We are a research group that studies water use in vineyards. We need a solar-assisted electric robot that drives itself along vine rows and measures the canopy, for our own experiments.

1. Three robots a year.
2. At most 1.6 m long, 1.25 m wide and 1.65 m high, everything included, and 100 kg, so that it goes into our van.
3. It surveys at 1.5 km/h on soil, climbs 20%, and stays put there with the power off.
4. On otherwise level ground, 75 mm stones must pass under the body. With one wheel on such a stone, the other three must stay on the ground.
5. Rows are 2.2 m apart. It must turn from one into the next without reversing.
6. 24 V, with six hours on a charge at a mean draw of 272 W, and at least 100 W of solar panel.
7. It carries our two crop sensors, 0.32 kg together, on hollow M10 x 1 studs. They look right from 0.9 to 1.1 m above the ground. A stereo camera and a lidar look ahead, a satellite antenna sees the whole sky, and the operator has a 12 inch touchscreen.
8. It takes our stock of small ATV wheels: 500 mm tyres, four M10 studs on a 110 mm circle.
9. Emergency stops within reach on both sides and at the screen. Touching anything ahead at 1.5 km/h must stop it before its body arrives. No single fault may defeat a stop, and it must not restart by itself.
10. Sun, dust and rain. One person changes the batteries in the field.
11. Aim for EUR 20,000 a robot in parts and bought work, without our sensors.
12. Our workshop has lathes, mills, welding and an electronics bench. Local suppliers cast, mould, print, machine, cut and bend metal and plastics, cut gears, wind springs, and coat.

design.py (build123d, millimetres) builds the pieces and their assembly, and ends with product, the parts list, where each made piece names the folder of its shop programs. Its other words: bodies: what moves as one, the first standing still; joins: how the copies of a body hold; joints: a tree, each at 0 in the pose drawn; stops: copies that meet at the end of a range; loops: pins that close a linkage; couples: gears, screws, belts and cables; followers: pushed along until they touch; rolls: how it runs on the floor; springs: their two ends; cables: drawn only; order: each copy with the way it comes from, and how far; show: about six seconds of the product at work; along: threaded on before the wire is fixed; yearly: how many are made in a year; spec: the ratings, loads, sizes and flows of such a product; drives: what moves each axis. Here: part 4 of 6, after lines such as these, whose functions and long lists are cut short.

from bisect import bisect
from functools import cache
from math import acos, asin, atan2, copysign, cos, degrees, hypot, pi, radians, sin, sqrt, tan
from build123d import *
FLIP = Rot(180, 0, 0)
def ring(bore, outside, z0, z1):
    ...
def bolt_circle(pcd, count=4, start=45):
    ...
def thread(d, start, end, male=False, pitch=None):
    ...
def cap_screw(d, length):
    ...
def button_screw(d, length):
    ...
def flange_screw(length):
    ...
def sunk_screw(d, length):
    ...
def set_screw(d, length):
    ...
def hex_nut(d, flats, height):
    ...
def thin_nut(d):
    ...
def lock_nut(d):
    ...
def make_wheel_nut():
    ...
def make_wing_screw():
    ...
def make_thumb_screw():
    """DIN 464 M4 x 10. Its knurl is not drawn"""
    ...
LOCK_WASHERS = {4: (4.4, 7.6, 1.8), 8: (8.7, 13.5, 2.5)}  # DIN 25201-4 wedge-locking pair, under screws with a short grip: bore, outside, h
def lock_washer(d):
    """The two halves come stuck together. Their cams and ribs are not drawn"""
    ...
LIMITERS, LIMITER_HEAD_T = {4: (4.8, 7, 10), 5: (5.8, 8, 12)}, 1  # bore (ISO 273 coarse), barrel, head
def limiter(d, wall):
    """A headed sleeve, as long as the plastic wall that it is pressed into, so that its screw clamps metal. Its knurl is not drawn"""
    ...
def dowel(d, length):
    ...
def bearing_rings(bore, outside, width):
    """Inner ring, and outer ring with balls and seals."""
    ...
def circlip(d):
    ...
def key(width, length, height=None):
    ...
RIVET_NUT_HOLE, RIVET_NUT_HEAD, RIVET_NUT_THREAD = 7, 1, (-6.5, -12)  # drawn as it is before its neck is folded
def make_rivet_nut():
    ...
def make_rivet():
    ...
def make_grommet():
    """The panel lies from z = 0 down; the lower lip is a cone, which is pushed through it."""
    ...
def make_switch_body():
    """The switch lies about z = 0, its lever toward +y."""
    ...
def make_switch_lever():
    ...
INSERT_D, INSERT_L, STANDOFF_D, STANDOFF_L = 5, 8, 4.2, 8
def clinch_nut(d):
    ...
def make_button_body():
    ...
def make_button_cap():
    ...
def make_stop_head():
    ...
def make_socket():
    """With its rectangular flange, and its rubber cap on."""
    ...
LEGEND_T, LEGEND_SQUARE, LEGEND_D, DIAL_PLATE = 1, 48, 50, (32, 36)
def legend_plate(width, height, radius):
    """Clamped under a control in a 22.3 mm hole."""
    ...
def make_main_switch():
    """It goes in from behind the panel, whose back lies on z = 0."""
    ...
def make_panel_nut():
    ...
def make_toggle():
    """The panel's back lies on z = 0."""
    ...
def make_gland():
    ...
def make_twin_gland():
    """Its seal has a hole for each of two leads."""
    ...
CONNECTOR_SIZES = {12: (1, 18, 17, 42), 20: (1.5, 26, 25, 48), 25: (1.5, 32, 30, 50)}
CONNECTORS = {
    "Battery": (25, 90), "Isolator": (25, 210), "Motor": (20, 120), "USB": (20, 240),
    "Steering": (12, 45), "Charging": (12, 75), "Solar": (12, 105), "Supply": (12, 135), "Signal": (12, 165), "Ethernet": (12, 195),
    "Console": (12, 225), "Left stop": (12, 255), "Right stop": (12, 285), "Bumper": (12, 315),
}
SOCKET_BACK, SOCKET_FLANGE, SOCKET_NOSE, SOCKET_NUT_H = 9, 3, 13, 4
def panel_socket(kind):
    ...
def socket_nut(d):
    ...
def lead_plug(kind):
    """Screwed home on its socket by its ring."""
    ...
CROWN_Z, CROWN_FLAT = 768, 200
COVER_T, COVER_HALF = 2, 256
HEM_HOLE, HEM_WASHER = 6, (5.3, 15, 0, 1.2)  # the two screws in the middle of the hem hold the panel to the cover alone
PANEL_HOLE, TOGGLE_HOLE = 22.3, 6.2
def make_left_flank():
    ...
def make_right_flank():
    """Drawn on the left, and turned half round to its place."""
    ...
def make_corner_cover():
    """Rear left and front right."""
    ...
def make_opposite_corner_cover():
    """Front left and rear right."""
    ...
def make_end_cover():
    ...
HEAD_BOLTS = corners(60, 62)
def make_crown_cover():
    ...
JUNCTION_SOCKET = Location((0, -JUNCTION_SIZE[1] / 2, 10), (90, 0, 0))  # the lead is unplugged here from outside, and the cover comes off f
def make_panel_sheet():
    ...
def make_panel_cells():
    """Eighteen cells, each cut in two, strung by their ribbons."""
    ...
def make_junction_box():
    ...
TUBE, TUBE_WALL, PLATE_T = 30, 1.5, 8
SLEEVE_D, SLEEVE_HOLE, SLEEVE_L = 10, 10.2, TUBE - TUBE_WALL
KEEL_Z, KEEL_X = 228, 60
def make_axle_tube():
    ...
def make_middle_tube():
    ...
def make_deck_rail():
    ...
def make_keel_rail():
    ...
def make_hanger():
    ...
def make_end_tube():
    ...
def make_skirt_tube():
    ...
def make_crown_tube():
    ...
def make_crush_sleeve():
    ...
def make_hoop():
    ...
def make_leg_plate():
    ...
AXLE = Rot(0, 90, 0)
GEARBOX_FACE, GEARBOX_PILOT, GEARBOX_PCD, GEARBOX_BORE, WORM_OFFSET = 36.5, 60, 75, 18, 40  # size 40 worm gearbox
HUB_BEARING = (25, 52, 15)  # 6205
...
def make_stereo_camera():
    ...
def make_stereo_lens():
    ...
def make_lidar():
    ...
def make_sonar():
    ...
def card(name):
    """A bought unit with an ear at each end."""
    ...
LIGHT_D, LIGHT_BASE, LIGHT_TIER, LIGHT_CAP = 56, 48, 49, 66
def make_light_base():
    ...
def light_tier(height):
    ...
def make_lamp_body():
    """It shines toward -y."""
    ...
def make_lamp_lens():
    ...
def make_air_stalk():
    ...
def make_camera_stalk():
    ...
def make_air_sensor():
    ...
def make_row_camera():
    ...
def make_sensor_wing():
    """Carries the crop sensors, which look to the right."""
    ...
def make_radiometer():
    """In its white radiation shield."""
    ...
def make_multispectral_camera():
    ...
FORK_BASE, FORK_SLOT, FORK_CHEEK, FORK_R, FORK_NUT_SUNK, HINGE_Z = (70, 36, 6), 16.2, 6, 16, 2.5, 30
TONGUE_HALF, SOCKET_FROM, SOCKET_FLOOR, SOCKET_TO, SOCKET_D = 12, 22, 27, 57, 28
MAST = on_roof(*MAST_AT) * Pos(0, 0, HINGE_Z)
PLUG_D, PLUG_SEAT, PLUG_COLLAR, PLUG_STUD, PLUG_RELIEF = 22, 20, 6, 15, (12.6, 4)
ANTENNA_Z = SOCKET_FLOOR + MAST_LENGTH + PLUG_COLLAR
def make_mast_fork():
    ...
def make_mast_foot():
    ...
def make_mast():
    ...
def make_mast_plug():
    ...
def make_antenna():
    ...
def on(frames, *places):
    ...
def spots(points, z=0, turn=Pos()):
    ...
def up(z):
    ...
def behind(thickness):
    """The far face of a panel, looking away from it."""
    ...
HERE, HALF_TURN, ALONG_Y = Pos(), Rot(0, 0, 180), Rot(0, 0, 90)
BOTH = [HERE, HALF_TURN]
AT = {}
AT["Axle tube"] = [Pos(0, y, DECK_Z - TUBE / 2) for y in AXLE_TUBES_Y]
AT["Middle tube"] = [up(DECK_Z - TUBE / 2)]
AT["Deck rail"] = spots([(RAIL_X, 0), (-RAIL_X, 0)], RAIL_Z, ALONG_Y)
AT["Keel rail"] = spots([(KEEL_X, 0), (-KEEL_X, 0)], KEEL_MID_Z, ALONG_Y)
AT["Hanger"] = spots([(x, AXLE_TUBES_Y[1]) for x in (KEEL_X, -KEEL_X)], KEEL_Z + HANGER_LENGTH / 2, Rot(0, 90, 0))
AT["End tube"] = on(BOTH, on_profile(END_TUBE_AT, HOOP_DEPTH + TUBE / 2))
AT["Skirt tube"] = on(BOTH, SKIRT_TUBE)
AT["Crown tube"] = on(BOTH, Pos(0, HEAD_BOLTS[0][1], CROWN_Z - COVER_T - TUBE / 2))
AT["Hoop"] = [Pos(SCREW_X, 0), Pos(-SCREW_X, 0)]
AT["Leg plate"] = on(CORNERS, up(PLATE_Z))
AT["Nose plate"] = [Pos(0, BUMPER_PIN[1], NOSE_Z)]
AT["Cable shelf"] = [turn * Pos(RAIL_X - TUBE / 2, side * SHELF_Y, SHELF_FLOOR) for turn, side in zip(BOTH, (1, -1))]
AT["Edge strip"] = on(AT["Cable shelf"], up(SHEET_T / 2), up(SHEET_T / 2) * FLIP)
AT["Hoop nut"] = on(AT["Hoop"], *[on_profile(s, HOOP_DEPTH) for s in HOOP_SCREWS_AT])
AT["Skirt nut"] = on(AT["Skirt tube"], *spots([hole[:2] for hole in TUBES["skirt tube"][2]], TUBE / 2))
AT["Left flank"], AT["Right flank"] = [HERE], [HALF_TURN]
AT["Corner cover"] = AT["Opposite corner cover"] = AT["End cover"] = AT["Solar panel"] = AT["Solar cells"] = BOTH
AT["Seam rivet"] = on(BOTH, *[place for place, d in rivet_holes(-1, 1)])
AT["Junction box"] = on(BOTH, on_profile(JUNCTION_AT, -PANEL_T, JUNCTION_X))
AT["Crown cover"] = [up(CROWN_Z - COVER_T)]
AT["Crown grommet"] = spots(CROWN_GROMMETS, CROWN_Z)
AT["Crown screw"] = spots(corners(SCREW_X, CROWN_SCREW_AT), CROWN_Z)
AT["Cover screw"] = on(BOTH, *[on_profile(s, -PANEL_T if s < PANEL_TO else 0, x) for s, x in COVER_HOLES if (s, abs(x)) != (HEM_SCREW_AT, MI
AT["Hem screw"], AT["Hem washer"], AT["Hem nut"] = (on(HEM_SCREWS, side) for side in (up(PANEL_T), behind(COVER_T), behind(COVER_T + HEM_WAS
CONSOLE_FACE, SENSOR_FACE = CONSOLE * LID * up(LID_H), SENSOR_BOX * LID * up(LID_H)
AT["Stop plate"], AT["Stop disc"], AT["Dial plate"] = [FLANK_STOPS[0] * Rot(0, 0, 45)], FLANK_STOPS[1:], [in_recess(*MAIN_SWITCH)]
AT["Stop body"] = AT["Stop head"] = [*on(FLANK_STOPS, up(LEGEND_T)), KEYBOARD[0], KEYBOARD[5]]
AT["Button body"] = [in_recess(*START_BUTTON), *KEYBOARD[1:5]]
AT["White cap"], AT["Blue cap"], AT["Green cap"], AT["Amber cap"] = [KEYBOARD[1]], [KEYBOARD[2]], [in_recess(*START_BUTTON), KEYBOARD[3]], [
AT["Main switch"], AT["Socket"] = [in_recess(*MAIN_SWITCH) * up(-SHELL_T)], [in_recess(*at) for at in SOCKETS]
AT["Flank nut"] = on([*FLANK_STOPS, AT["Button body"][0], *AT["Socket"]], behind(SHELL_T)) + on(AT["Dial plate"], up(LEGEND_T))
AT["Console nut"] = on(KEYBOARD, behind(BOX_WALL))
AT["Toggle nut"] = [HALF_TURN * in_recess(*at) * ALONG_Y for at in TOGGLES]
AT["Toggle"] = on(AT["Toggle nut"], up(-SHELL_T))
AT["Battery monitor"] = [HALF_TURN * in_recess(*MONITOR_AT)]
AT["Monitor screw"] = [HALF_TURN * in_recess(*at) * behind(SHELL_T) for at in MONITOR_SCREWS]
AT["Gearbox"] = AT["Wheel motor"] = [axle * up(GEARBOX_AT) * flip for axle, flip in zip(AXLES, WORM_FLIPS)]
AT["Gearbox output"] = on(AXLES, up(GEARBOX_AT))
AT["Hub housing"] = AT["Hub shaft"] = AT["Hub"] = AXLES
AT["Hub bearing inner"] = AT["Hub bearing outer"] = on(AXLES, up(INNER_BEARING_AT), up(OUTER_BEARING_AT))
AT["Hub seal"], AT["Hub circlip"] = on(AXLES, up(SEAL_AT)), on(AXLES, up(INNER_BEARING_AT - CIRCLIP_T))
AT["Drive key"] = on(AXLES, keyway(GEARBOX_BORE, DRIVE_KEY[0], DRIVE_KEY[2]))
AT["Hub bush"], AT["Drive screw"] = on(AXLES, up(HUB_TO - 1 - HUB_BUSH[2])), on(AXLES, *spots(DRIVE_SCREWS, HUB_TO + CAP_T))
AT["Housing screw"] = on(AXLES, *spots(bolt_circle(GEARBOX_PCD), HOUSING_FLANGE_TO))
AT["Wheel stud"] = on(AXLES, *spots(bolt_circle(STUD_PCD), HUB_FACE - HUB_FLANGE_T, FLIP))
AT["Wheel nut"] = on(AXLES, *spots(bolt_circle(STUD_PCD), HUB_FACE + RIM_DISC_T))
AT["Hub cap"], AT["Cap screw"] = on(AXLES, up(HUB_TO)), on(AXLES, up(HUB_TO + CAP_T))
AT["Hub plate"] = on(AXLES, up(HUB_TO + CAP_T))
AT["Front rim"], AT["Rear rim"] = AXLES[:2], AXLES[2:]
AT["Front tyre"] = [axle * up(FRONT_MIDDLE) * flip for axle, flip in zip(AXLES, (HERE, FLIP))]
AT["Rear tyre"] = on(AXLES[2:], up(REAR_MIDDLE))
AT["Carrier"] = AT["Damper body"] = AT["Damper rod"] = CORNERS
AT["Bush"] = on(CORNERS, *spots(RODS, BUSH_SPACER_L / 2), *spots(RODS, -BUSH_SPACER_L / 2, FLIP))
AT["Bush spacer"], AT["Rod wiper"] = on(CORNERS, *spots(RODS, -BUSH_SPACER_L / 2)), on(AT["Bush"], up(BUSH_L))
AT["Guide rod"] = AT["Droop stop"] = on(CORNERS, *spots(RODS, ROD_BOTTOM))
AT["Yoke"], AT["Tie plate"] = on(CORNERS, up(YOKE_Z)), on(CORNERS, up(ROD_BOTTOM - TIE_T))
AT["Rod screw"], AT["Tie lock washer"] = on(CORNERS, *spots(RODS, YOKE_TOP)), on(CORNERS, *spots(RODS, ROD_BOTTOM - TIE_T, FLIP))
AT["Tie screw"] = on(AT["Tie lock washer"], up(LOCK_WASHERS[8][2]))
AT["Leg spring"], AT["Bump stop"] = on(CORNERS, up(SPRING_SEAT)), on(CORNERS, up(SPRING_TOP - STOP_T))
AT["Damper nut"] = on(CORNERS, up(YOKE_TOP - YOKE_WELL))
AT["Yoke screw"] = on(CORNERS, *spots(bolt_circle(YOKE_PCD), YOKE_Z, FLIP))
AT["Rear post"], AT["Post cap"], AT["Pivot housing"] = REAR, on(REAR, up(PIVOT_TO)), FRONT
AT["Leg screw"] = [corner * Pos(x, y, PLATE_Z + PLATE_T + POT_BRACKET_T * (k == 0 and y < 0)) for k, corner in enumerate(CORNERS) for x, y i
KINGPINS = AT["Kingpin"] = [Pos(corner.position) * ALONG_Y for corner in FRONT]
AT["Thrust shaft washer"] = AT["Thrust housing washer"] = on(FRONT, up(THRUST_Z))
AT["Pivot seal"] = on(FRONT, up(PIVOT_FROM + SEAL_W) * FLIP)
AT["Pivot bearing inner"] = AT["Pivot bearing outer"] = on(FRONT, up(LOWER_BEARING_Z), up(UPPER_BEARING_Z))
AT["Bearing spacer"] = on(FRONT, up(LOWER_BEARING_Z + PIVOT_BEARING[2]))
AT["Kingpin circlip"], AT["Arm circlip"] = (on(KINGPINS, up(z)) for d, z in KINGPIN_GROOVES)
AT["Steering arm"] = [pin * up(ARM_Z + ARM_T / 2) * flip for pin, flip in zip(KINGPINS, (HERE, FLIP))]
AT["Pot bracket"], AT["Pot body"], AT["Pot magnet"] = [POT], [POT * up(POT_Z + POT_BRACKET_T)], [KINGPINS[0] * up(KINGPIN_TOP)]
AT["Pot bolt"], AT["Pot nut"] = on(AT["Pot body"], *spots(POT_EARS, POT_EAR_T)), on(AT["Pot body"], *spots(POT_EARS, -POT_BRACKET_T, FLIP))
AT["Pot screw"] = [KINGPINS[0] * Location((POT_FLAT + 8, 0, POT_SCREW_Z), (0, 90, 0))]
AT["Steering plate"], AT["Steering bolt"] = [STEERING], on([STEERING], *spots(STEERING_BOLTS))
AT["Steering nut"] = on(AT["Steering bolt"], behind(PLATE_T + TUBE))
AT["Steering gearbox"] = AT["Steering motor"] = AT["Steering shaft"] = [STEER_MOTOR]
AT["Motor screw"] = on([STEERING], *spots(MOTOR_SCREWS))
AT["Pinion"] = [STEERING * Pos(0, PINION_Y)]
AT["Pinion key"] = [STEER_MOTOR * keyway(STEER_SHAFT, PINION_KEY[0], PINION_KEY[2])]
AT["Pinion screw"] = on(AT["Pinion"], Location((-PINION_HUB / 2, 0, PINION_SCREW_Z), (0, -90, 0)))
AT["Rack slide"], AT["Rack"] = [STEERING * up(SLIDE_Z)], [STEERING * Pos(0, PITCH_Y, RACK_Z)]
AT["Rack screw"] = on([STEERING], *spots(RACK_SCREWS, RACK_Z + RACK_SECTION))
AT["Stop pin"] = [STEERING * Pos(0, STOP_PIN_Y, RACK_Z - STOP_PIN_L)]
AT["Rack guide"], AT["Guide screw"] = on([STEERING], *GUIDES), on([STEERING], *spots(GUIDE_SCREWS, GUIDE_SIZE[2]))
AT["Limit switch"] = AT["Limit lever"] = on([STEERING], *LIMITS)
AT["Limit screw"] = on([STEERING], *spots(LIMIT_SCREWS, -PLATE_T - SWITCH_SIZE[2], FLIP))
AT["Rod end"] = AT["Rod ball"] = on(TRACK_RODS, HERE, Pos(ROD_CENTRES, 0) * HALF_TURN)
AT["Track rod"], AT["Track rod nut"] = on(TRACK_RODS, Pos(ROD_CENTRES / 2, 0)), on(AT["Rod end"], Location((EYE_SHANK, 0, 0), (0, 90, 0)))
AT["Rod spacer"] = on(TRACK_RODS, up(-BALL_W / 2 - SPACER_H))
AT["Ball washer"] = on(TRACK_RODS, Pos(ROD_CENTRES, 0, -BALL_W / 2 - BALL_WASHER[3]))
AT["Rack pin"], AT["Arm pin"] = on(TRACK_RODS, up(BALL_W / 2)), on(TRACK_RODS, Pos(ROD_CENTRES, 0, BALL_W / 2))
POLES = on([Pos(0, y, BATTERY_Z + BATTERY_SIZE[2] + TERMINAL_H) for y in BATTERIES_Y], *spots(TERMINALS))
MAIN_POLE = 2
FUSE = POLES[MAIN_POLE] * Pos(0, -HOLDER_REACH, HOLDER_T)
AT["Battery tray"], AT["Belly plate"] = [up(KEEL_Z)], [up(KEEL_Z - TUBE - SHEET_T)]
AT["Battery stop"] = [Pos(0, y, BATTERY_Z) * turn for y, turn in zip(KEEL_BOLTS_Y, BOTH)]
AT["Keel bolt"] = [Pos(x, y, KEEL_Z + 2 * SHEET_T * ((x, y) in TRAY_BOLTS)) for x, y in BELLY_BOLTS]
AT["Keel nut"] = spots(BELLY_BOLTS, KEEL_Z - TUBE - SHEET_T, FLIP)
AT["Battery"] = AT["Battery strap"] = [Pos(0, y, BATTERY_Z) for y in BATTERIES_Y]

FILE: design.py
AT["Fuse holder"], AT["Main fuse"], AT["Fuse nut"] = [POLES[MAIN_POLE]], [FUSE], [FUSE * up(FUSE_H + LUG_T)]
AT["Cable lug"] = [(FUSE * up(FUSE_H) if k == MAIN_POLE else pole) * HALF_TURN for k, pole in enumerate(POLES)]
AT["Pole boot"], AT["Fuse boot"] = [lug for k, lug in enumerate(AT["Cable lug"]) if k != MAIN_POLE], AT["Fuse holder"]
AT["Pole bolt"] = [pole * up(HOLDER_T if k == MAIN_POLE else LUG_T) for k, pole in enumerate(POLES)]
RIM = CHAMBER * up(CHAMBER_SIZE[2] + CHAMBER_RIM_T)
AT["Chamber"], AT["Chamber rim"], AT["Chamber gasket"], AT["Chamber lid"] = [CHAMBER], [RIM * up(-CHAMBER_RIM_T)], [RIM], [RIM * up(LID_GAP + SHEET_T) * FLIP]
AT["Chamber bolt"] = on([CHAMBER], *spots(CHAMBER_BOLTS, SHEET_T))
AT["Chamber nut"] = on(AT["Chamber bolt"], behind(SHEET_T + TUBE))
for kind in CONNECTORS:
    AT[f"{kind} socket"] = AT[f"{kind} plug"] = [CHAMBER * place for name, place in INLET_AT.items() if INLETS[name][0] == kind]
for size in CONNECTOR_SIZES:
    AT[f"Socket nut M{size}"] = [socket * behind(SHEET_T) for kind, (d, coding) in CONNECTORS.items() if d == size for socket in AT[f"{kind} socket"]]
AT["Panel plug"] = on(AT["Junction box"], JUNCTION_SOCKET)
AT["Lid spacer"] = on([RIM], *spots(LID_SCREWS))
AT["Lid nut"], AT["Lid screw"] = (on(AT["Lid spacer"], side) for side in (behind(CHAMBER_RIM_T), up(LID_GAP + SHEET_T)))
AT["Fan"], AT["Fan filter"] = on(on([CHAMBER], *FANS), behind(SHEET_T)), on([CHAMBER], *FANS, *OUTLETS)
AT["Fan screw"], AT["Filter screw"] = (on(on([CHAMBER], *vents), *spots(FAN_SCREWS, FILTER_SIZE[2])) for vents in (FANS, OUTLETS))
AT["Fan nut"], AT["Filter nut"] = on(AT["Fan screw"], behind(FILTER_SIZE[2] + SHEET_T + FAN_SIZE[2])), on(AT["Filter screw"], behind(FILTER_SIZE[2] + SHEET_T))
AT |= {name: on([CHAMBER], *spots(middles, SHEET_T)) for name, (middles, size, holes) in UNITS.items()}
AT["Unit lock washer"], AT["Standoff"] = on([CHAMBER], *spots(UNIT_SCREWS, 0, FLIP)), on([CHAMBER], *spots(STANDOFFS))
AT["Unit screw"] = on(AT["Unit lock washer"], up(LOCK_WASHERS[4][2]))
AT["Stop board"], AT["Board screw"] = [CHAMBER * Pos(*BOARD_AT, STANDOFF_L)], on(AT["Standoff"], up(STANDOFF_L + BOARD_T))

# Bumper
BLOCK = Pos(BUMPER_PIN)
AT["Bumper block"], AT["Bumper post"], AT["Post plug"] = [BLOCK], [BUMPER], [BUMPER * Pos(0, POST_Y, POST_ENDS[1])]
AT["Block screw"] = on([BLOCK], *spots(BLOCK_SCREWS, BLOCK_TOP - BLOCK_TAIL_T, FLIP))
AT["Bumper pin"], AT["Pin screw"] = [BLOCK * AXLE * up(-POST_W / 2)], [BLOCK * Rot(-90, 0, 0) * up(PIN_D / 2 + 8)]
AT["Post spacer"] = [BLOCK * turn * AXLE * up(BLOCK_W / 2) for turn in BOTH]
AT["Return spring"] = [BLOCK * Location((x, BLOCK_FRONT + RETURN_POCKET, z), (90, 0, 0)) for x, z in RETURN_SPRINGS]
AT["Bumper switch"] = AT["Bumper plunger"] = on([BLOCK], *TRIPS)
AT["Switch nut"] = on(AT["Bumper switch"], behind(BLOCK_HEEL - TRIP_TIP - PLUNGER_OUT))
AT["Bumper bar"] = [BUMPER * Pos(0, -WEB_AT - POST_T, BAR_Z)]
AT["Bar bolt"] = [BUMPER * Location((x, -WEB_AT - POST_T - BAR_T, z), (90, 0, 0)) for x, z in BAR_BOLTS]
AT["Bar nut"] = on(AT["Bar bolt"], behind(BAR_T + POST_T))

# Head
BOXES = [SENSOR_BOX, CONSOLE]
STALK_TOPS = [on_roof(*place) * up(height) for place, height in STALKS.values()]
LIGHT = on_roof(*LIGHT_AT)
AT["Head base"], AT["Column"] = [up(CROWN_Z)], [Pos(0, COLUMN_Y, CROWN_Z + BASE_T)]
AT["Head bolt"] = spots(HEAD_BOLTS, CROWN_Z + BASE_T)
AT["Head nut"] = on(AT["Head bolt"], behind(BASE_T + COVER_T + TUBE))
AT["Mount plate"], AT["Gusset"] = BOXES, [Location(Plane.YZ.offset(x)) for x in (GUSSET_X, -GUSSET_X)]
AT["Upper rib"], AT["Lower rib"] = ([Pos(0, BOX_BACK + BRACKET_T, z)] for z in (COLUMN_TOP, LOWER_RIB_Z))
AT["Mount nut"], AT["Mount sleeve"] = on(BOXES, *spots(MOUNT_SCREWS, -BRACKET_T, FLIP)), on(BOXES, *spots(MOUNT_SCREWS, BOX_WALL))
AT["Sensor box"], AT["Console box"], AT["Box gasket"] = [SENSOR_BOX], [CONSOLE], on(BOXES, LID * up(SEAL_GROOVE[1] - SEAL_T))
AT["Sensor lid"], AT["Console lid"] = [SENSOR_BOX * LID], [CONSOLE * LID]
AT["Box insert"], AT["Box screw"] = on(BOXES, *spots(BOX_SCREWS, BOX_SIZE[2])), on(on(BOXES, LID), *spots(BOX_SCREWS, LID_H - LID_SINK))
AT["Screen"] = AT["Screen glass"] = [CONSOLE_FACE * Pos(SCREEN_X, 0)]
AT["Screen sleeve"] = on(AT["Screen"], *spots(SCREEN_SCREWS, -BOX_WALL, FLIP))
AT["Stereo camera"], AT["Lidar"] = [SENSOR_FACE * Pos(*STEREO_AT, -STEREO_SUNK)], [SENSOR_FACE * Pos(*LIDAR_AT, -LIDAR_SUNK)]
AT["Stereo lens"] = on(AT["Stereo camera"], *[Pos(x, y, z - 4) for x, y, z in STEREO_LENSES])
AT["Sensor gasket"] = on(AT["Stereo camera"] + AT["Lidar"], up(-GASKET_GAP))
AT["Sensor screw"] = on(AT["Sensor gasket"], *spots(SENSOR_SCREWS, -BOX_WALL, FLIP))
AT["Sonar"], AT["Sonar nut"] = SONARS, on(SONARS, behind(BOX_WALL))
AT["Gland"], AT["Twin gland"] = [BOX_GLANDS[0], *BOX_GLANDS[2:], *CONSOLE_GLANDS], [BOX_GLANDS[1]]

AT["Gland nut"] = on(AT["Gland"] + AT["Twin gland"], behind(BOX_WALL))
AT |= {name: [SENSOR_BOX * Pos(*middle, BOX_WALL + CARD_BOSS)] for name, (middle, size) in CARDS.items()}
AT["Card insert"], AT["Card screw"] = (on([SENSOR_BOX], *spots(CARD_SCREWS, BOX_WALL + CARD_BOSS + ear)) for ear in (0, 2))
AT["Light base"], AT["Light nut"] = [LIGHT], [LIGHT * behind(ROOF_T)]
AT |= {name: [LIGHT * up(LIGHT_BASE + k * LIGHT_TIER)] for k, name in enumerate(("Blue light", "Green light", "Amber light", "Red light", "Light cap"))}
AT["Lamp"] = AT["Lamp lens"] = ROOF_STUDS[:2]
AT["Air stalk"], AT["Camera stalk"], AT["Air sensor"], AT["Row camera"] = ([place] for place in ROOF_STUDS[2:] + STALK_TOPS)
AT["Roof nut"], AT["Wing nut"] = on(ROOF_STUDS, behind(ROOF_T)), on(WING_STUDS, behind(BRACKET_T))
AT["Sensor wing"], AT["Radiometer"], AT["Multispectral camera"] = [HERE], WING_STUDS[:1], WING_STUDS[1:]
AT["Wing clinch nut"], AT["Wing sleeve"] = on([SENSOR_BOX], *spots(WING_SCREWS, -BRACKET_T, FLIP)), on([SENSOR_BOX], *spots(WING_SCREWS, BOX_WALL))
AT |= {f"{name} screw": on(AT[f"{name} sleeve"], up(LIMITER_HEAD_T)) for name in ("Mount", "Screen", "Wing")}
AT["Mast fork"], AT["Mast foot"], AT["Mast"] = [on_roof(*MAST_AT)], [MAST], [MAST * up(SOCKET_FLOOR)]
AT["Fork screw"] = on(AT["Mast fork"], *spots(FORK_SCREWS, FORK_BASE[2]))
AT["Fork nut"] = on(AT["Fork screw"], behind(FORK_BASE[2] + ROOF_T))
AT["Mast clamp screw"] = [MAST * AXLE * up(FORK_SLOT / 2 + FORK_CHEEK)]
AT["Mast clamp nut"] = [MAST * AXLE * behind(FORK_SLOT / 2 + FORK_CHEEK - FORK_NUT_SUNK)]
AT["Mast plug"], AT["Antenna"] = [MAST * up(ANTENNA_Z - PLUG_COLLAR)], [MAST * up(ANTENNA_Z)]

# Every bolt through a tube clamps on a sleeve.
AT["Crush sleeve"] = [
    *on(AT["Steering bolt"], up(-PLATE_T - SLEEVE_L)), *on(AT["Chamber bolt"], up(-SHEET_T - SLEEVE_L)),
    *spots(BELLY_BOLTS, KEEL_Z - SLEEVE_L), *spots(HEAD_BOLTS, CROWN_Z - COVER_T - SLEEVE_L),
]


def placed(name, piece):
    return [place * piece for place in AT[name]]


if __name__ == "__main__":
    assembly = Compound(children=[
        *placed("Axle tube", make_axle_tube()),  # Axle tube
        *placed("Middle tube", make_middle_tube()),  # Middle tube
        *placed("Deck rail", make_deck_rail()),  # Deck rail
        *placed("Keel rail", make_keel_rail()),  # Keel rail
        *placed("Hanger", make_hanger()),  # Hanger
        *placed("End tube", make_end_tube()),  # End tube
        *placed("Skirt tube", make_skirt_tube()),  # Skirt tube
        *placed("Crown tube", make_crown_tube()),  # Crown tube
        *placed("Hoop", make_hoop()),  # Hoop
        *placed("Leg plate", make_leg_plate()),  # Leg plate
        *placed("Nose plate", make_nose_plate()),  # Nose plate
        *placed("Cable shelf", make_cable_shelf()),  # Cable shelf
        *placed("Edge strip", make_edge_strip()),  # Edge strip
        *placed("Hoop nut", make_rivet_nut()),  # Hoop nut
        *placed("Skirt nut", make_rivet_nut()),  # Skirt nut
        *placed("Left flank", make_left_flank()),  # Left flank
        *placed("Right flank", make_right_flank()),  # Right flank
        *placed("Corner cover", make_corner_cover()),  # Corner cover
        *placed("Opposite corner cover", make_opposite_corner_cover()),  # Opposite corner cover
        *placed("End cover", make_end_cover()),  # End cover
        *placed("Solar panel", make_panel_sheet()),  # Solar panel
        *placed("Solar cells", make_panel_cells()),  # Solar cells
        *placed("Seam rivet", make_rivet()),  # Seam rivet
        *placed("Junction box", make_junction_box()),  # Junction box
        *placed("Panel plug", lead_plug("Solar")),  # Panel plug
        *placed("Crown cover", make_crown_cover()),  # Crown cover
        *placed("Crown grommet", make_grommet()),  # Crown grommet
        *placed("Crown screw", flange_screw(20)),  # Crown screw
        *placed("Cover screw", flange_screw(20)),  # Cover screw
        *placed("Hem screw", flange_screw(16)),  # Hem screw
        *placed("Hem washer", ring(*HEM_WASHER)),  # Hem washer
        *placed("Hem nut", lock_nut(5)),  # Hem nut
        *placed("Stop plate", legend_plate(LEGEND_SQUARE, LEGEND_SQUARE, 2)),  # Stop plate
        *placed("Stop disc", ring(PANEL_HOLE, LEGEND_D, 0, LEGEND_T)),  # Stop disc
        *placed("Dial plate", legend_plate(*DIAL_PLATE, 2)),  # Dial plate
        *placed("Stop body", make_button_body()),  # Stop body
        *placed("Stop head", make_stop_head()),  # Stop head
        *placed("Button body", make_button_body()),  # Button body
        *placed("White cap", make_button_cap()),  # White cap
        *placed("Blue cap", make_button_cap()),  # Blue cap
        *placed("Green cap", make_button_cap()),  # Green cap
        *placed("Amber cap", make_button_cap()),  # Amber cap
        *placed("Main switch", make_main_switch()),  # Main switch
        *placed("Socket", make_socket()),  # Socket
        *placed("Flank nut", make_panel_nut()),  # Flank nut
        *placed("Console nut", make_panel_nut()),  # Console nut
        *placed("Toggle nut", hex_nut(6, 8, 1.6)),  # Toggle nut
        *placed("Toggle", make_toggle()),  # Toggle
        *placed("Battery monitor", make_battery_monitor()),  # Battery monitor
        *placed("Monitor screw", button_screw(4, 10)),  # Monitor screw
        *placed("Gearbox", make_gearbox()),  # Gearbox
        *placed("Wheel motor", make_wheel_motor()),  # Wheel motor
        *placed("Gearbox output", make_gearbox_output()),  # Gearbox output
        *placed("Hub housing", make_hub_housing()),  # Hub housing
        *placed("Hub shaft", make_hub_shaft()),  # Hub shaft
        *placed("Hub", make_hub()),  # Hub
        *placed("Hub bearing inner", bearing_rings(*HUB_BEARING)[0]),  # Hub bearing inner
        *placed("Hub bearing outer", bearing_rings(*HUB_BEARING)[1]),  # Hub bearing outer
        *placed("Hub seal", lip_seal(SEAL_BORE, HUB_BEARING[1])),  # Hub seal
        *placed("Hub circlip", circlip(25)),  # Hub circlip
        *placed("Drive key", key(*DRIVE_KEY[:2])),  # Drive key
        *placed("Hub bush", make_hub_bush()),  # Hub bush
        *placed("Housing screw", cap_screw(6, 60)),  # Housing screw
        *placed("Wheel stud", cap_screw(10, 25)),  # Wheel stud
        *placed("Wheel nut", make_wheel_nut()),  # Wheel nut
        *placed("Hub cap", make_hub_cap()),  # Hub cap
        *placed("Hub plate", make_hub_plate()),  # Hub plate
        *placed("Cap screw", sunk_screw(10, 25)),  # Cap screw
        *placed("Drive screw", sunk_screw(6, 25)),  # Drive screw
        *placed("Front rim", make_front_rim()),  # Front rim
        *placed("Rear rim", make_rear_rim()),  # Rear rim
        *placed("Front tyre", make_front_tyre()),  # Front tyre
        *placed("Rear tyre", make_rear_tyre()),  # Rear tyre
        *placed("Carrier", make_carrier()),  # Carrier
        *placed("Damper body", make_damper_body()),  # Damper body
        *placed("Damper rod", make_damper_rod()),  # Damper rod
        *placed("Bush", make_bush()),  # Bush
        *placed("Bush spacer", make_bush_spacer()),  # Bush spacer
        *placed("Rod wiper", make_rod_wiper()),  # Rod wiper
        *placed("Guide rod", make_guide_rod()),  # Guide rod
        *placed("Droop stop", make_droop_stop()),  # Droop stop
        *placed("Yoke", make_yoke()),  # Yoke
        *placed("Tie plate", make_tie_plate()),  # Tie plate
        *placed("Rod screw", cap_screw(8, 25)),  # Rod screw
        *placed("Tie lock washer", lock_washer(8)),  # Tie lock washer
        *placed("Tie screw", cap_screw(8, 20)),  # Tie screw
        *placed("Leg spring", make_leg_spring()),  # Leg spring
        *placed("Bump stop", make_bump_stop()),  # Bump stop
        *placed("Damper nut", lock_nut(8)),  # Damper nut
        *placed("Yoke screw", cap_screw(6, 40)),  # Yoke screw
        *placed("Rear post", make_rear_post()),  # Rear post
        *placed("Post cap", make_post_cap()),  # Post cap
        *placed("Pivot housing", make_pivot_housing()),  # Pivot housing
        *placed("Leg screw", cap_screw(6, 20)),  # Leg screw
        *placed("Kingpin", make_kingpin()),  # Kingpin
        *placed("Thrust shaft washer", thrust_rings()[0]),  # Thrust shaft washer
        *placed("Thrust housing washer", thrust_rings()[1]),  # Thrust housing washer
        *placed("Pivot seal", lip_seal(KINGPIN_COLLAR, PIVOT_SEAL_D)),  # Pivot seal
        *placed("Pivot bearing inner", bearing_rings(*PIVOT_BEARING)[0]),  # Pivot bearing inner
        *placed("Pivot bearing outer", bearing_rings(*PIVOT_BEARING)[1]),  # Pivot bearing outer
        *placed("Bearing spacer", make_bearing_spacer()),  # Bearing spacer
        *placed("Kingpin circlip", circlip(25)),  # Kingpin circlip
        *placed("Arm circlip", circlip(KINGPIN_END)),  # Arm circlip
        *placed("Steering arm", make_steering_arm()),  # Steering arm
        *placed("Pot bracket", make_pot_bracket()),  # Pot bracket
        *placed("Pot bolt", button_screw(4, 12)),  # Pot bolt
        *placed("Pot nut", hex_nut(4, 7, 3.2)),  # Pot nut
        *placed("Pot body", make_pot_body()),  # Pot body
        *placed("Pot magnet", make_pot_magnet()),  # Pot magnet
        *placed("Pot screw", set_screw(4, 8)),  # Pot screw
        *placed("Steering plate", make_steering_plate()),  # Steering plate
        *placed("Steering bolt", cap_screw(6, 50)),  # Steering bolt
        *placed("Steering nut", lock_nut(6)),  # Steering nut
        *placed("Steering gearbox", make_steering_gearbox()),  # Steering gearbox
        *placed("Steering motor", make_steering_motor()),  # Steering motor
        *placed("Steering shaft", make_steering_shaft()),  # Steering shaft
        *placed("Motor screw", sunk_screw(5, 16)),  # Motor screw
        *placed("Pinion", make_pinion()),  # Pinion
        *placed("Pinion key", key(*PINION_KEY[:2])),  # Pinion key
        *placed("Pinion screw", set_screw(5, 5)),  # Pinion screw
        *placed("Rack slide", make_rack_slide()),  # Rack slide
        *placed("Rack", make_rack()),  # Rack
        *placed("Rack screw", cap_screw(5, 25)),  # Rack screw
        *placed("Stop pin", dowel(STOP_PIN_D, STOP_PIN_L)),  # Stop pin
        *placed("Rack guide", make_rack_guide()),  # Rack guide
        *placed("Guide screw", cap_screw(5, 25)),  # Guide screw
        *placed("Limit switch", make_switch_body()),  # Limit switch
        *placed("Limit lever", make_switch_lever()),  # Limit lever
        *placed("Limit screw", cap_screw(3, 16)),  # Limit screw
        *placed("Rod end", make_rod_end()),  # Rod end
        *placed("Rod ball", make_rod_ball()),  # Rod ball
        *placed("Track rod", make_track_rod()),  # Track rod
        *placed("Track rod nut", thin_nut(10)),  # Track rod nut
        *placed("Rod spacer", make_rod_spacer()),  # Rod spacer
        *placed("Ball washer", ring(*BALL_WASHER)),  # Ball washer
        *placed("Rack pin", cap_screw(10, 35)),  # Rack pin
        *placed("Arm pin", cap_screw(10, 30)),  # Arm pin
        *placed("Battery tray", make_battery_tray()),  # Battery tray
        *placed("Belly plate", make_belly_plate()),  # Belly plate
        *placed("Battery stop", make_battery_stop()),  # Battery stop
        *placed("Keel bolt", button_screw(6, 45)),  # Keel bolt
        *placed("Keel nut", lock_nut(6)),  # Keel nut
        *placed("Battery", make_battery()),  # Battery
        *placed("Battery strap", make_battery_strap()),  # Battery strap
        *placed("Fuse holder", make_fuse_holder()),  # Fuse holder
        *placed("Main fuse", make_main_fuse()),  # Main fuse
        *placed("Fuse nut", lock_nut(8)),  # Fuse nut
        *placed("Cable lug", make_cable_lug()),  # Cable lug
        *placed("Pole bolt", cap_screw(8, 12)),  # Pole bolt
        *placed("Pole boot", make_pole_boot()),  # Pole boot
        *placed("Fuse boot", make_fuse_boot()),  # Fuse boot
        *placed("Chamber", make_chamber()),  # Chamber
        *placed("Chamber rim", make_chamber_rim()),  # Chamber rim
        *placed("Chamber gasket", make_chamber_gasket()),  # Chamber gasket
        *placed("Chamber lid", make_chamber_lid()),  # Chamber lid
        *placed("Chamber bolt", button_screw(6, 45)),  # Chamber bolt
        *placed("Chamber nut", lock_nut(6)),  # Chamber nut
        *placed("Battery socket", panel_socket("Battery")),  # Battery socket
        *placed("Battery plug", lead_plug("Battery")),  # Battery plug
        *placed("Isolator socket", panel_socket("Isolator")),  # Isolator socket
        *placed("Isolator plug", lead_plug("Isolator")),  # Isolator plug
        *placed("Motor socket", panel_socket("Motor")),  # Motor socket
        *placed("Motor plug", lead_plug("Motor")),  # Motor plug
        *placed("USB socket", panel_socket("USB")),  # USB socket
        *placed("USB plug", lead_plug("USB")),  # USB plug
        *placed("Steering socket", panel_socket("Steering")),  # Steering socket
        *placed("Steering plug", lead_plug("Steering")),  # Steering plug
        *placed("Charging socket", panel_socket("Charging")),  # Charging socket
        *placed("Charging plug", lead_plug("Charging")),  # Charging plug
        *placed("Solar socket", panel_socket("Solar")),  # Solar socket
        *placed("Solar plug", lead_plug("Solar")),  # Solar plug
        *placed("Supply socket", panel_socket("Supply")),  # Supply socket
        *placed("Supply plug", lead_plug("Supply")),  # Supply plug
        *placed("Signal socket", panel_socket("Signal")),  # Signal socket
        *placed("Signal plug", lead_plug("Signal")),  # Signal plug
        *placed("Ethernet socket", panel_socket("Ethernet")),  # Ethernet socket
        *placed("Ethernet plug", lead_plug("Ethernet")),  # Ethernet plug
        *placed("Console socket", panel_socket("Console")),  # Console socket
        *placed("Console plug", lead_plug("Console")),  # Console plug
        *placed("Left stop socket", panel_socket("Left stop")),  # Left stop socket
        *placed("Left stop plug", lead_plug("Left stop")),  # Left stop plug
        *placed("Right stop socket", panel_socket("Right stop")),  # Right stop socket
        *placed("Right stop plug", lead_plug("Right stop")),  # Right stop plug
        *placed("Bumper socket", panel_socket("Bumper")),  # Bumper socket
        *placed("Bumper plug", lead_plug("Bumper")),  # Bumper plug
        *placed("Socket nut M12", socket_nut(12)),  # Socket nut M12
        *placed("Socket nut M20", socket_nut(20)),  # Socket nut M20
        *placed("Socket nut M25", socket_nut(25)),  # Socket nut M25
        *placed("Lid nut", clinch_nut(4)),  # Lid nut
        *placed("Lid spacer", ring(*LID_SPACER, 0, LID_GAP)),  # Lid spacer
        *placed("Lid screw", make_thumb_screw()),  # Lid screw
        *placed("Fan", make_fan()),  # Fan
        *placed("Fan filter", make_fan_filter()),  # Fan filter
        *placed("Fan screw", button_screw(4, 40)),  # Fan screw
        *placed("Filter screw", button_screw(4, 16)),  # Filter screw
        *placed("Fan nut", hex_nut(4, 7, 3.2)),  # Fan nut
        *placed("Filter nut", hex_nut(4, 7, 3.2)),  # Filter nut
        *placed("Computer", unit("Computer", fins=14)),  # Computer
        *placed("Converter", unit("Converter", fins=9)),  # Converter
        *placed("Solar controller", unit("Solar controller")),  # Solar controller
        *placed("Wheel driver", unit("Wheel driver", fins=6)),  # Wheel driver
        *placed("Steering driver", unit("Steering driver", fins=6)),  # Steering driver
        *placed("Fuse block", unit("Fuse block")),  # Fuse block
        *placed("Motor fuse block", unit("Motor fuse block")),  # Motor fuse block
        *placed("Branch fuse block", unit("Branch fuse block")),  # Branch fuse block
        *placed("Contactor", unit("Contactor")),  # Contactor
        *placed("Unit lock washer", lock_washer(4)),  # Unit lock washer
        *placed("Unit screw", button_screw(4, 10)),  # Unit screw
        *placed("Standoff", ring(3, STANDOFF_D, 0, STANDOFF_L)),  # Standoff
        *placed("Stop board", make_stop_board()),  # Stop board
        *placed("Board screw", button_screw(3, 6)),  # Board screw
        *placed("Bumper block", make_bumper_block()),  # Bumper block
        *placed("Bumper post", make_bumper_post()),  # Bumper post
        *placed("Post plug", make_post_plug()),  # Post plug
        *placed("Block screw", cap_screw(6, 20)),  # Block screw
        *placed("Bumper pin", dowel(PIN_D, POST_W)),  # Bumper pin
        *placed("Pin screw", set_screw(6, 8)),  # Pin screw
        *placed("Post spacer", make_post_spacer()),  # Post spacer
        *placed("Return spring", make_return_spring()),  # Return spring
        *placed("Bumper switch", make_bumper_switch()),  # Bumper switch
        *placed("Bumper plunger", make_bumper_plunger()),  # Bumper plunger
        *placed("Switch nut", thin_nut(TRIP_D)),  # Switch nut
        *placed("Bumper bar", make_bumper_bar()),  # Bumper bar
        *placed("Bar bolt", button_screw(6, 25)),  # Bar bolt
        *placed("Bar nut", lock_nut(6)),  # Bar nut
        *placed("Head base", make_head_base()),  # Head base
        *placed("Column", make_column()),  # Column
        *placed("Head bolt", button_screw(6, 45)),  # Head bolt
        *placed("Head nut", lock_nut(6)),  # Head nut
        *placed("Mount plate", make_mount_plate()),  # Mount plate
        *placed("Gusset", make_gusset()),  # Gusset
        *placed("Upper rib", make_upper_rib()),  # Upper rib
        *placed("Lower rib", make_lower_rib()),  # Lower rib
        *placed("Mount nut", clinch_nut(5)),  # Mount nut
        *placed("Mount sleeve", limiter(5, BOX_WALL)),  # Mount sleeve
        *placed("Mount screw", button_screw(5, 12)),  # Mount screw
        *placed("Sensor box", make_sensor_box()),  # Sensor box
        *placed("Console box", make_console_box()),  # Console box
        *placed("Box gasket", make_box_gasket()),  # Box gasket
        *placed("Sensor lid", make_sensor_lid()),  # Sensor lid
        *placed("Console lid", make_console_lid()),  # Console lid
        *placed("Box insert", ring(4, INSERT_D, -INSERT_L, 0)),  # Box insert
        *placed("Box screw", cap_screw(4, 25)),  # Box screw
        *placed("Screen", make_screen_case()),  # Screen
        *placed("Screen glass", make_screen_glass()),  # Screen glass
        *placed("Screen sleeve", limiter(4, BOX_WALL)),  # Screen sleeve
        *placed("Screen screw", button_screw(4, 10)),  # Screen screw
        *placed("Stereo camera", make_stereo_camera()),  # Stereo camera
        *placed("Lidar", make_lidar()),  # Lidar
        *placed("Stereo lens", make_stereo_lens()),  # Stereo lens
        *placed("Sensor gasket", make_sensor_gasket()),  # Sensor gasket
        *placed("Sensor screw", button_screw(4, 12)),  # Sensor screw
        *placed("Sonar", make_sonar()),  # Sonar

        *placed("Sonar nut", hex_nut(SONAR_THREAD, 32, 5)),  # Sonar nut
        *placed("Gland", make_gland()),  # Gland
        *placed("Twin gland", make_twin_gland()),  # Twin gland
        *placed("Gland nut", hex_nut(20, 26, 6)),  # Gland nut
        *placed("Input unit", card("Input unit")),  # Input unit
        *placed("Relay board", card("Relay board")),  # Relay board
        *placed("Satellite receiver", card("Satellite receiver")),  # Satellite receiver
        *placed("USB hub", card("USB hub")),  # USB hub
        *placed("Card insert", ring(4, INSERT_D, -INSERT_L, 0)),  # Card insert
        *placed("Card screw", button_screw(4, 8)),  # Card screw
        *placed("Light base", make_light_base()),  # Light base
        *placed("Light nut", make_panel_nut()),  # Light nut
        *placed("Blue light", light_tier(LIGHT_TIER)),  # Blue light
        *placed("Green light", light_tier(LIGHT_TIER)),  # Green light
        *placed("Amber light", light_tier(LIGHT_TIER)),  # Amber light
        *placed("Red light", light_tier(LIGHT_TIER)),  # Red light
        *placed("Light cap", light_tier(LIGHT_CAP)),  # Light cap
        *placed("Lamp", make_lamp_body()),  # Lamp
        *placed("Lamp lens", make_lamp_lens()),  # Lamp lens
        *placed("Air stalk", make_air_stalk()),  # Air stalk
        *placed("Camera stalk", make_camera_stalk()),  # Camera stalk
        *placed("Air sensor", make_air_sensor()),  # Air sensor
        *placed("Row camera", make_row_camera()),  # Row camera
        *placed("Roof nut", thin_nut(10)),  # Roof nut
        *placed("Wing nut", thin_nut(10)),  # Wing nut
        *placed("Sensor wing", make_sensor_wing()),  # Sensor wing
        *placed("Radiometer", make_radiometer()),  # Radiometer
        *placed("Multispectral camera", make_multispectral_camera()),  # Multispectral camera
        *placed("Wing clinch nut", clinch_nut(5)),  # Wing clinch nut
        *placed("Wing sleeve", limiter(5, BOX_WALL)),  # Wing sleeve
        *placed("Wing screw", button_screw(5, 12)),  # Wing screw
        *placed("Mast fork", make_mast_fork()),  # Mast fork
        *placed("Mast foot", make_mast_foot()),  # Mast foot
        *placed("Mast", make_mast()),  # Mast
        *placed("Fork screw", button_screw(5, 20)),  # Fork screw
        *placed("Fork nut", lock_nut(5)),  # Fork nut
        *placed("Mast clamp screw", make_wing_screw()),  # Mast clamp screw
        *placed("Mast clamp nut", lock_nut(6)),  # Mast clamp nut
        *placed("Mast plug", make_mast_plug()),  # Mast plug
        *placed("Antenna", make_antenna()),  # Antenna
        *placed("Crush sleeve", make_crush_sleeve()),  # Crush sleeve
    ])


# ---------------------------------------------------------------- The product
AL, AL_SHEET, AL_STRONG, STEEL, FOAM = "aluminium 6061-T6", "aluminium 5052-H32", "aluminium 7075-T6", "steel C45", "foam"
WHITE, BLACK, GREY = "white plastic", "black plastic", "grey plastic"


def made(material, finish, *names, **words):
    return {name: {"folder": name.lower().replace(" ", "_"), "material": material, "finish": finish, **words} for name in names}


def standard(size, *names, **words):
    return {name: {"bought": size, **words} for name in names}


def bought(what, material, parts, **words):
    """A unit as it is sold; each of its parts is (finish, grams, threads...)."""
    return {name: {"bought": what, "material": material, "finish": finish, "grams": grams, **({"threads": threads} if threads else {}), **words} for name, (finish, grams, *threads) in parts.items()}


def tapped_base(d, holes, depth=UNIT_THREAD):
    return [thread(d, (x, y, 0), (x, y, depth)) for x, y in holes]


def fine(d, pitch, start, end, male=False):
    return thread(d, (0, 0, start), (0, 0, end), male, pitch)


def plug_thread(kind):
    d = CONNECTORS[kind][0]
    return fine(d, CONNECTOR_SIZES[d][0], SOCKET_FLANGE + 1, SOCKET_NOSE)


def connector(kind, what, socket_grams, plug_grams, material="PA6", finish=BLACK):
    d = CONNECTORS[kind][0]
    threads = [fine(d, CONNECTOR_SIZES[d][0], *ends, True) for ends in ((0, -SOCKET_BACK), (SOCKET_FLANGE, SOCKET_NOSE))]
    return {
        **bought(f"panel socket M{d}, IP67, {what}", material, {f"{kind} socket": (finish, socket_grams, *threads)}),
        **bought(f"cable plug M{d}, IP67, {what}", material, {f"{kind} plug": (finish, plug_grams, plug_thread(kind))}),
    }


def stalk_threads(height):
    return [fine(STUD_D, 1, -2, -STUD_L, True), fine(STUD_D, 1, height + 2, height + STALK_STUD, True)]


BARREL, STUD = fine(22, 1.5, 0, -13, True), fine(STUD_D, 1, 0, -STUD_L, True)
GEARBOX_THREADS = [thread(6, (x, y, side * GEARBOX_FACE), (x, y, side * (GEARBOX_FACE - 14))) for x, y in bolt_circle(GEARBOX_PCD) for side in (1, -1)]
STEER_THREADS = [thread(5, (x, y, 0), (x, y, -10)) for x, y in bolt_circle(STEER_PCD)]
POLE_THREADS = [thread(8, (x, y, BATTERY_SIZE[2] + TERMINAL_H), (x, y, BATTERY_SIZE[2] + TERMINAL_H - 14)) for x, y in TERMINALS]
JUNCTION_THREAD = thread(12, *[(JUNCTION_SOCKET * up(z)).position for z in (SOCKET_FLANGE, SOCKET_NOSE)], True, 1)
# 0.53 N m x 100 x 0.44 = 23 N m at each wheel: 368 N in all, which takes the robot up a slope of 23% at a rolling coefficient of 0.1
WHEEL_MOTOR = "worm gear motor size 40 with Hall encoder and thermal switch, 24 V DC 150 W, 100:1, 27 rpm, 23 N m, self-locking, hollow shaft 18"
STEER_DRIVE = "planetary gear motor 56 mm with thermal switch, 24 V, 30 rpm, 10 N m"
LEVER_SWITCH = "sealed V3 limit switch with 26 mm lever and lead, IP67, 24 V 5 A"
PLUNGER_SWITCH = "sealed precision plunger switch M12 x 1 with lead, IP67, 1 NO, 24 V 2 A"
TOUCHSCREEN = "panel touchscreen 12 inch with bezel gasket, picture and touch on one USB-C lead, 12 V 15 W"
POT_UNIT = "contactless Hall potentiometer with lead and magnet, 120 degrees, IP67, 5 V"

PIECES = {
    **made(AL, "aluminium", "Axle tube", "Middle tube", "Deck rail", "Keel rail", "Hanger", "End tube", "Skirt tube", "Crown tube", "Hoop", "Leg plate", "Nose plate", "Crush sleeve", "Bush spacer", "Bearing spacer"),
    **made(AL, "anodised aluminium", "Hub housing", "Hub", "Hub cap", "Carrier", "Yoke", "Rear post", "Pivot housing", "Steering plate", "Rod spacer", "Mast plug"),
    **made(AL, "black paint", "Bumper block", "Bumper post", "Bumper bar", "Head base"),
    **made(AL, "black paint", "Air stalk", threads=stalk_threads(STALKS["air"][1])),
    **made(AL, "black paint", "Camera stalk", threads=stalk_threads(STALKS["camera"][1])),
    **made(AL_SHEET, "aluminium", "Battery tray", "Battery stop", "Belly plate", "Chamber", "Chamber rim", "Chamber lid", "Cable shelf", "Pot bracket", "Tie plate"),
    **made(AL_SHEET, "white paint", "Mount plate", "Gusset", "Upper rib", "Lower rib", "Sensor wing"),
    **made(AL, "light grey paint", "Column", "Mast"),
    **made(STEEL, "zinc steel", "Hub shaft", "Kingpin"),
    **made(STEEL, "nickel", "Pinion", "Rack"),
    **made(AL_STRONG, "dark grey anodised aluminium", "Rack slide"),
    **made(AL_STRONG, "anodised aluminium", "Steering arm"),
    **made("stainless steel 304", "stainless steel", "Track rod"),
    **made("spring steel", "zinc steel", "Leg spring", "Return spring"),
    **made("acetal (POM)", WHITE, "Rack guide", "Post spacer"),
    **made("rubber NR", "black rubber", "Bump stop", "Droop stop"),
    **made(FOAM, "grey rubber", "Box gasket", "Sensor gasket", "Chamber gasket"),  # closed-cell EPDM
    **made("ASA", WHITE, "Left flank", "Right flank", "Corner cover", "Opposite corner cover", "End cover", "Crown cover"),
    **made("PA12", "white paint", "Sensor box", "Console box", "Sensor lid", "Console lid"),
    **made("PA12", WHITE, "Mast fork"),
    **made("PA12", "#2a9db5 plastic", "Mast foot"),
    **made("FR4", "green plastic", "Stop board"),
    **standard("ISO4762 M3x16", "Limit screw"),
    **standard("ISO4762 M4x25", "Box screw", finish="stainless steel"),
    **standard("ISO4762 M5x25", "Rack screw", "Guide screw"),
    **standard("ISO4762 M6x20", "Leg screw", "Block screw"),
    **standard("ISO4762 M6x40", "Yoke screw"),
    **standard("ISO4762 M6x50", "Steering bolt"),
    **standard("ISO4762 M6x60", "Housing screw"),
    **standard("ISO4762 M8x12", "Pole bolt"),
    **standard("ISO4762 M8x20", "Tie screw"),
    **standard("ISO4762 M8x25", "Rod screw"),
    **standard("ISO4762 M10x25", "Wheel stud"),
    **standard("ISO4762 M10x30", "Arm pin"),
    **standard("ISO4762 M10x35", "Rack pin"),
    **standard("ISO7380 M3x6", "Board screw"),
    **standard("ISO7380 M4x8", "Card screw"),
    **standard("ISO7380 M4x10", "Unit screw", "Monitor screw", "Screen screw"),
    **standard("ISO7380 M4x12", "Sensor screw", "Pot bolt"),
    **standard("ISO7380 M4x16", "Filter screw"),
    **standard("ISO7380 M4x40", "Fan screw"),
    **standard("ISO7380 M5x12", "Mount screw", "Wing screw", finish="stainless steel"),
    **standard("ISO7380 M5x20", "Fork screw", finish="stainless steel"),
    **standard("ISO7380 M6x25", "Bar bolt"),
    **standard("ISO7380 M6x45", "Keel bolt", "Chamber bolt", "Head bolt"),
    **standard("ISO10642 M5x16", "Motor screw"),
    **standard("ISO10642 M6x25", "Drive screw"),
    **standard("ISO10642 M10x25", "Cap screw"),
    **standard("ISO4026 M4x8", "Pot screw"),
    **standard("ISO4026 M5x5", "Pinion screw"),
    **standard("ISO4026 M6x8", "Pin screw"),
    **standard("ISO4032 M4", "Fan nut", "Filter nut", "Pot nut"),
    **standard("ISO4035 M10", "Track rod nut"),
    **standard("ISO4035 M10x1", "Roof nut", "Wing nut"),
    **standard("ISO4035 M12x1", "Switch nut"),
    **standard("ISO7040 M5", "Hem nut", "Fork nut"),
    **standard("ISO7040 M6", "Steering nut", "Keel nut", "Chamber nut", "Bar nut", "Head nut", "Mast clamp nut"),
    **standard("ISO7040 M8", "Damper nut", "Fuse nut"),
    **standard("DIN1587 M10", "Wheel nut"),
    **standard("ISO2338 8x32", "Stop pin"),
    **standard("ISO2338 10x100", "Bumper pin"),
    **standard("CLINCH M4", "Lid nut"),
    **standard("CLINCH M5", "Mount nut", "Wing clinch nut"),
    **standard("STANDOFF M3x8", "Standoff"),
    **standard("INSERT M4x8", "Box insert", "Card insert"),
    **standard("BEARING 6205", "Hub bearing inner", "Hub bearing outer"),
    **standard("BEARING 6005", "Pivot bearing inner", "Pivot bearing outer"),
    **standard("ISO7089 M10", "Ball washer"),
    **bought("flanged button head screw ISO 7380-2 M5 x 20, A2", "stainless steel", dict.fromkeys(("Crown screw", "Cover screw"), ("stainless steel", 3.9, fine(5, 0.8, 0, -20, True)))),
    **bought("flanged button head screw ISO 7380-2 M5 x 16, A2", "stainless steel", {"Hem screw": ("stainless steel", 3.4, fine(5, 0.8, 0, -16, True))}),
    **bought("large washer ISO 7093 M5, A2", "stainless steel", {"Hem washer": ("stainless steel", 1.5)}),
    **bought("wedge lock washer pair M8, DIN 25201-4, 8.7 x 13.5 x 2.5, zinc flake", "steel", {"Tie lock washer": ("zinc steel", 1.5)}),
    **bought("wedge lock washer pair M4, DIN 25201-4, 4.4 x 7.6 x 1.8, zinc flake", "steel", {"Unit lock washer": ("zinc steel", 0.4)}),
    **bought("headed compression limiter M5, knurled sleeve 5.8 x 8 x 3, aluminium", "aluminium", dict.fromkeys(("Mount sleeve", "Wing sleeve"), ("aluminium", 0.4))),
    **bought("headed compression limiter M4, knurled sleeve 4.8 x 7 x 3, aluminium", "aluminium", {"Screen sleeve": ("aluminium", 0.3)}),
    **bought("edge protection strip, U 4.5 x 5.5 for 1.5 sheet, self-adhesive, 190 long", "rubber EPDM", {"Edge strip": ("black rubber", 4)}),
    **bought("spacer 4.3 x 8 x 2, aluminium", "aluminium", {"Lid spacer": ("aluminium", 0.2)}),
    **bought("miniature toggle switch, on-off, 3 A", "brass", {"Toggle": ("nickel", 4.3, fine(6, 0.75, 0, 9, True)), "Toggle nut": ("nickel", 0.4, fine(6, 0.75, 0, 1.6))}),
    **bought("blind rivet nut M5, large flat head, sheet 0.5-3, steel", "zinc steel", dict.fromkeys(("Hoop nut", "Skirt nut"), ("zinc steel", 2, fine(5, 0.8, *RIVET_NUT_THREAD)))),
    **bought("blind rivet 3.2 x 10, dome, aluminium, grip 5 to 7", "aluminium", {"Seam rivet": ("aluminium", 0.3)}, set=True),
    **bought("knurled thumb screw DIN 464 M4 x 10, A2", "stainless steel", {"Lid screw": ("stainless steel", 8, fine(4, 0.7, 0, -10, True))}),
    **bought("wing screw DIN 316 M6 x 35", "zinc steel", {"Mast clamp screw": ("zinc steel", 16, fine(6, 1, 0, -35, True))}),
    **bought("shaft circlip DIN 471 25 x 1.2, groove 23.9 x 1.3", "spring steel", dict.fromkeys(("Hub circlip", "Kingpin circlip"), ("blackened steel", 1.9)), flexible=True),
    **bought("shaft circlip DIN 471 18 x 1.2, groove 17 x 1.3", "spring steel", {"Arm circlip": ("blackened steel", 1.1)}, flexible=True),
    **bought("parallel key DIN6885 A 4 x 4 x 20, steel C45", STEEL, {"Pinion key": ("steel", 2.4)}),
    **bought("parallel key DIN6885 A 6 x 6 x 32, steel C45", STEEL, {"Drive key": ("steel", 8.7)}),
    **bought("wrapped plain bush 25 x 28 x 25, PTFE lined", "steel", {"Hub bush": ("tin", 24)}),
    **bought("thrust bearing 51107", "bearing steel 100Cr6", {"Thrust shaft washer": ("steel", 31), "Thrust housing washer": ("steel", 44)}),
    **bought("rotary shaft seal 35 x 52 x 7, type AS, nbr", "rubber NBR", {"Hub seal": ("black rubber", 18)}),
    **bought("rotary shaft seal 42 x 55 x 7, type AS, nbr", "rubber NBR", {"Pivot seal": ("black rubber", 16)}),
    **bought("linear ball bush 16 x 28 x 37, standard, 774 N", "bearing steel", {"Bush": ("ground steel", 69)}),
    **bought("metal-cased rod scraper seal 16 x 28 x 4, nbr", "rubber NBR", {"Rod wiper": ("black rubber", 4)}),
    **bought(f"hardened hollow linear shaft 16 h6 x {ROD_LENGTH:g}, 60 HRC, chrome plated, both ends tapped M8", "hardened shaft steel", {
        "Guide rod": ("chrome", 388, fine(8, 1.25, 0, ROD_THREAD), fine(8, 1.25, ROD_LENGTH, ROD_LENGTH - ROD_THREAD))}),
    **bought("split membrane grommet for six ready-made leads of 3 to 8 mm, hole 40", "rubber EPDM", {"Crown grommet": ("black rubber", 8)}),
    **connector("Battery", "coding 1, pins in the socket, 2 x 60 A", 22, 36),
    **connector("Isolator", "coding 2, sleeves in the socket, 2 x 60 A", 22, 36),
    **connector("Motor", "sleeves in the socket, 2 x 20 A and 4 signal poles", 14, 24),
    **connector("USB", "shielded USB-C feed-through, 24 poles, 90 ohm pairs, 10 Gbit/s and DisplayPort", 24, 26, "zinc alloy", "nickel"),
    **connector("Steering", "L-coded, sleeves in the socket, 4 x 16 A", 7, 13),
    **connector("Charging", "T-coded, sleeves in the socket, 4 x 12 A", 7, 13),
    **connector("Solar", "L-coded, pins in the socket, 4 x 16 A", 7, 13),
    **connector("Supply", "A-coded, sleeves in the socket, 5 x 4 A", 7, 13),
    **connector("Signal", "A-coded, pins in the socket, 17 x 1.5 A", 7, 13),
    **connector("Ethernet", "X-coded, shielded, Cat 6A, 8 poles", 14, 22, "zinc alloy", "nickel"),
    **connector("Console", "A-coded, sleeves in the socket, 12 x 1.5 A", 7, 13),
    **connector("Left stop", "A-coded, sleeves in the socket, 8 x 2 A", 7, 13),
    **connector("Right stop", "B-coded, sleeves in the socket, 5 x 4 A", 7, 13),
    **connector("Bumper", "C-coded, sleeves in the socket, 4 x 4 A", 7, 13),
    **bought("cable plug M12, IP67, L-coded, with pins, for the panel's end of a solar lead, 4 x 16 A", "PA6", {"Panel plug": (BLACK, 13, plug_thread("Solar"))}),
    **bought("lock nut M12 x 1 for a panel socket", "PA6", {"Socket nut M12": (BLACK, 1, fine(12, 1, 0, SOCKET_NUT_H))}),
    **bought("lock nut M20 x 1.5 for a panel socket", "PA6", {"Socket nut M20": (BLACK, 2, fine(20, 1.5, 0, SOCKET_NUT_H))}),
    **bought("lock nut M25 x 1.5 for a panel socket", "PA6", {"Socket nut M25": (BLACK, 4, fine(25, 1.5, 0, SOCKET_NUT_H))}),
    **bought("ribbed end plug for flat tube 100 x 30 x 3", "LDPE", {"Post plug": (BLACK, 14)}),
    **bought("ribbed end plug for round tube 56 x 3", "LDPE", {"Post cap": (BLACK, 8)}),
    **bought("rod end ISO 12240-4 series K, M10 female", "steel", {"Rod end": ("zinc steel", 55, thread(10, (EYE_SHANK, 0, 0), (EYE_SHANK - EYE_THREAD, 0, 0))), "Rod ball": ("steel", 17)}),
    **bought("hydraulic damper 28 mm, stroke 60, 600 N s/m", "steel", {
        "Damper body": ("black paint", 240, fine(10, 1.5, SPRING_SEAT, SPRING_SEAT - DAMPER_STUD, True)), "Damper rod": ("chrome", 70, fine(8, 1.25, SPRING_TOP + 8, YOKE_TOP - 4, True))}),
    **bought("ATV wheel, 12 inch rim 4 x 110, with lugged tyre 500 x 110", "aluminium", {"Front rim": ("#6d7780 paint", 1700)}),
    **bought("ATV wheel, 12 inch rim 4 x 110, with lugged tyre 500 x 110", "rubber", {"Front tyre": ("black rubber", 2900)}),
    **bought("ATV wheel, 10 inch rim 4 x 110, with knobbed tyre 500 x 155", "aluminium", {"Rear rim": ("polished aluminium", 1500)}),
    **bought("ATV wheel, 10 inch rim 4 x 110, with knobbed tyre 500 x 155", "rubber", {"Rear tyre": ("black rubber", 3400)}),
    **bought(WHEEL_MOTOR, "aluminium", {"Gearbox": ("grey paint", 1550, *GEARBOX_THREADS)}),
    **bought(WHEEL_MOTOR, "steel", {"Wheel motor": ("black paint", 1650), "Gearbox output": ("steel", 550)}),
    **bought(STEER_DRIVE, "steel", {"Steering gearbox": ("steel", 800, *STEER_THREADS), "Steering motor": ("zinc steel", 900), "Steering shaft": ("steel", 35)}),
    **bought(POT_UNIT, "PBT", {"Pot body": (BLACK, 20), "Pot magnet": ("aluminium", 7)}),
    **bought(LEVER_SWITCH, "PBT", {"Limit switch": (BLACK, 12)}),
    **bought(LEVER_SWITCH, "stainless steel", {"Limit lever": ("stainless steel", 0.6)}),
    **bought(PLUNGER_SWITCH, "stainless steel", {"Bumper switch": ("stainless steel", 24, fine(TRIP_D, TRIP_PITCH, 0, -TRIP_L, True)), "Bumper plunger": ("stainless steel", 2)}),
    **bought("flexible solar panel 64 W, 20 V, 36 half cells, with an L-coded M12 socket on its junction box", "PET", {
        "Solar panel": (WHITE, 900), "Solar cells": ("#161c2e plastic", 180), "Junction box": (BLACK, 47, JUNCTION_THREAD)}),
    **bought("LiFePO4 battery 12.8 V 65 Ah, group 22NF, with protection board and thermistor", "ABS", {"Battery": (BLACK, 7600, *POLE_THREADS)}),
    **bought("lashing strap 25 mm x 1 m with cam buckle, polyester, 1250 N", "fabric", {"Battery strap": ("black fabric", 50)}, flexible=True),
    **bought("insulating boot for an M8 battery terminal", "rubber EPDM", {"Pole boot": ("black rubber", 5)}),
    **bought("insulating boot for a terminal fuse holder", "rubber EPDM", {"Fuse boot": ("red rubber", 16)}),
    **bought("cable lug M8, 10 mm2", "copper", {"Cable lug": ("tin", 7)}),
    **bought("battery terminal fuse 60 A 58 V, M8", "PA6", {"Main fuse": ("red plastic", 30)}),
    **bought("terminal fuse holder 58 V 300 A, with insulated M8 stud", "copper", {"Fuse holder": ("tin", 52, thread(8, (0, -HOLDER_REACH, HOLDER_STUD - 18), (0, -HOLDER_REACH, HOLDER_STUD), True))}),
    **bought("fan 80 x 80 x 25, 12 V 2.2 W", "PBT", {"Fan": (BLACK, 74)}),
    **bought("louvred filter guard 80 mm with mat, IP54", "ABS", {"Fan filter": (BLACK, 20)}),
    **bought("fanless embedded computer 12 V 45 W, with USB-C and DisplayPort, Ethernet and CAN", "aluminium", {"Computer": ("black paint", 1400, *tapped_base(4, UNITS["Computer"][2]))}),
    **bought("DC converter 24 V to 12 V and 5 V, 360 W", "aluminium", {"Converter": ("aluminium", 520, *tapped_base(4, UNITS["Converter"][2]))}),
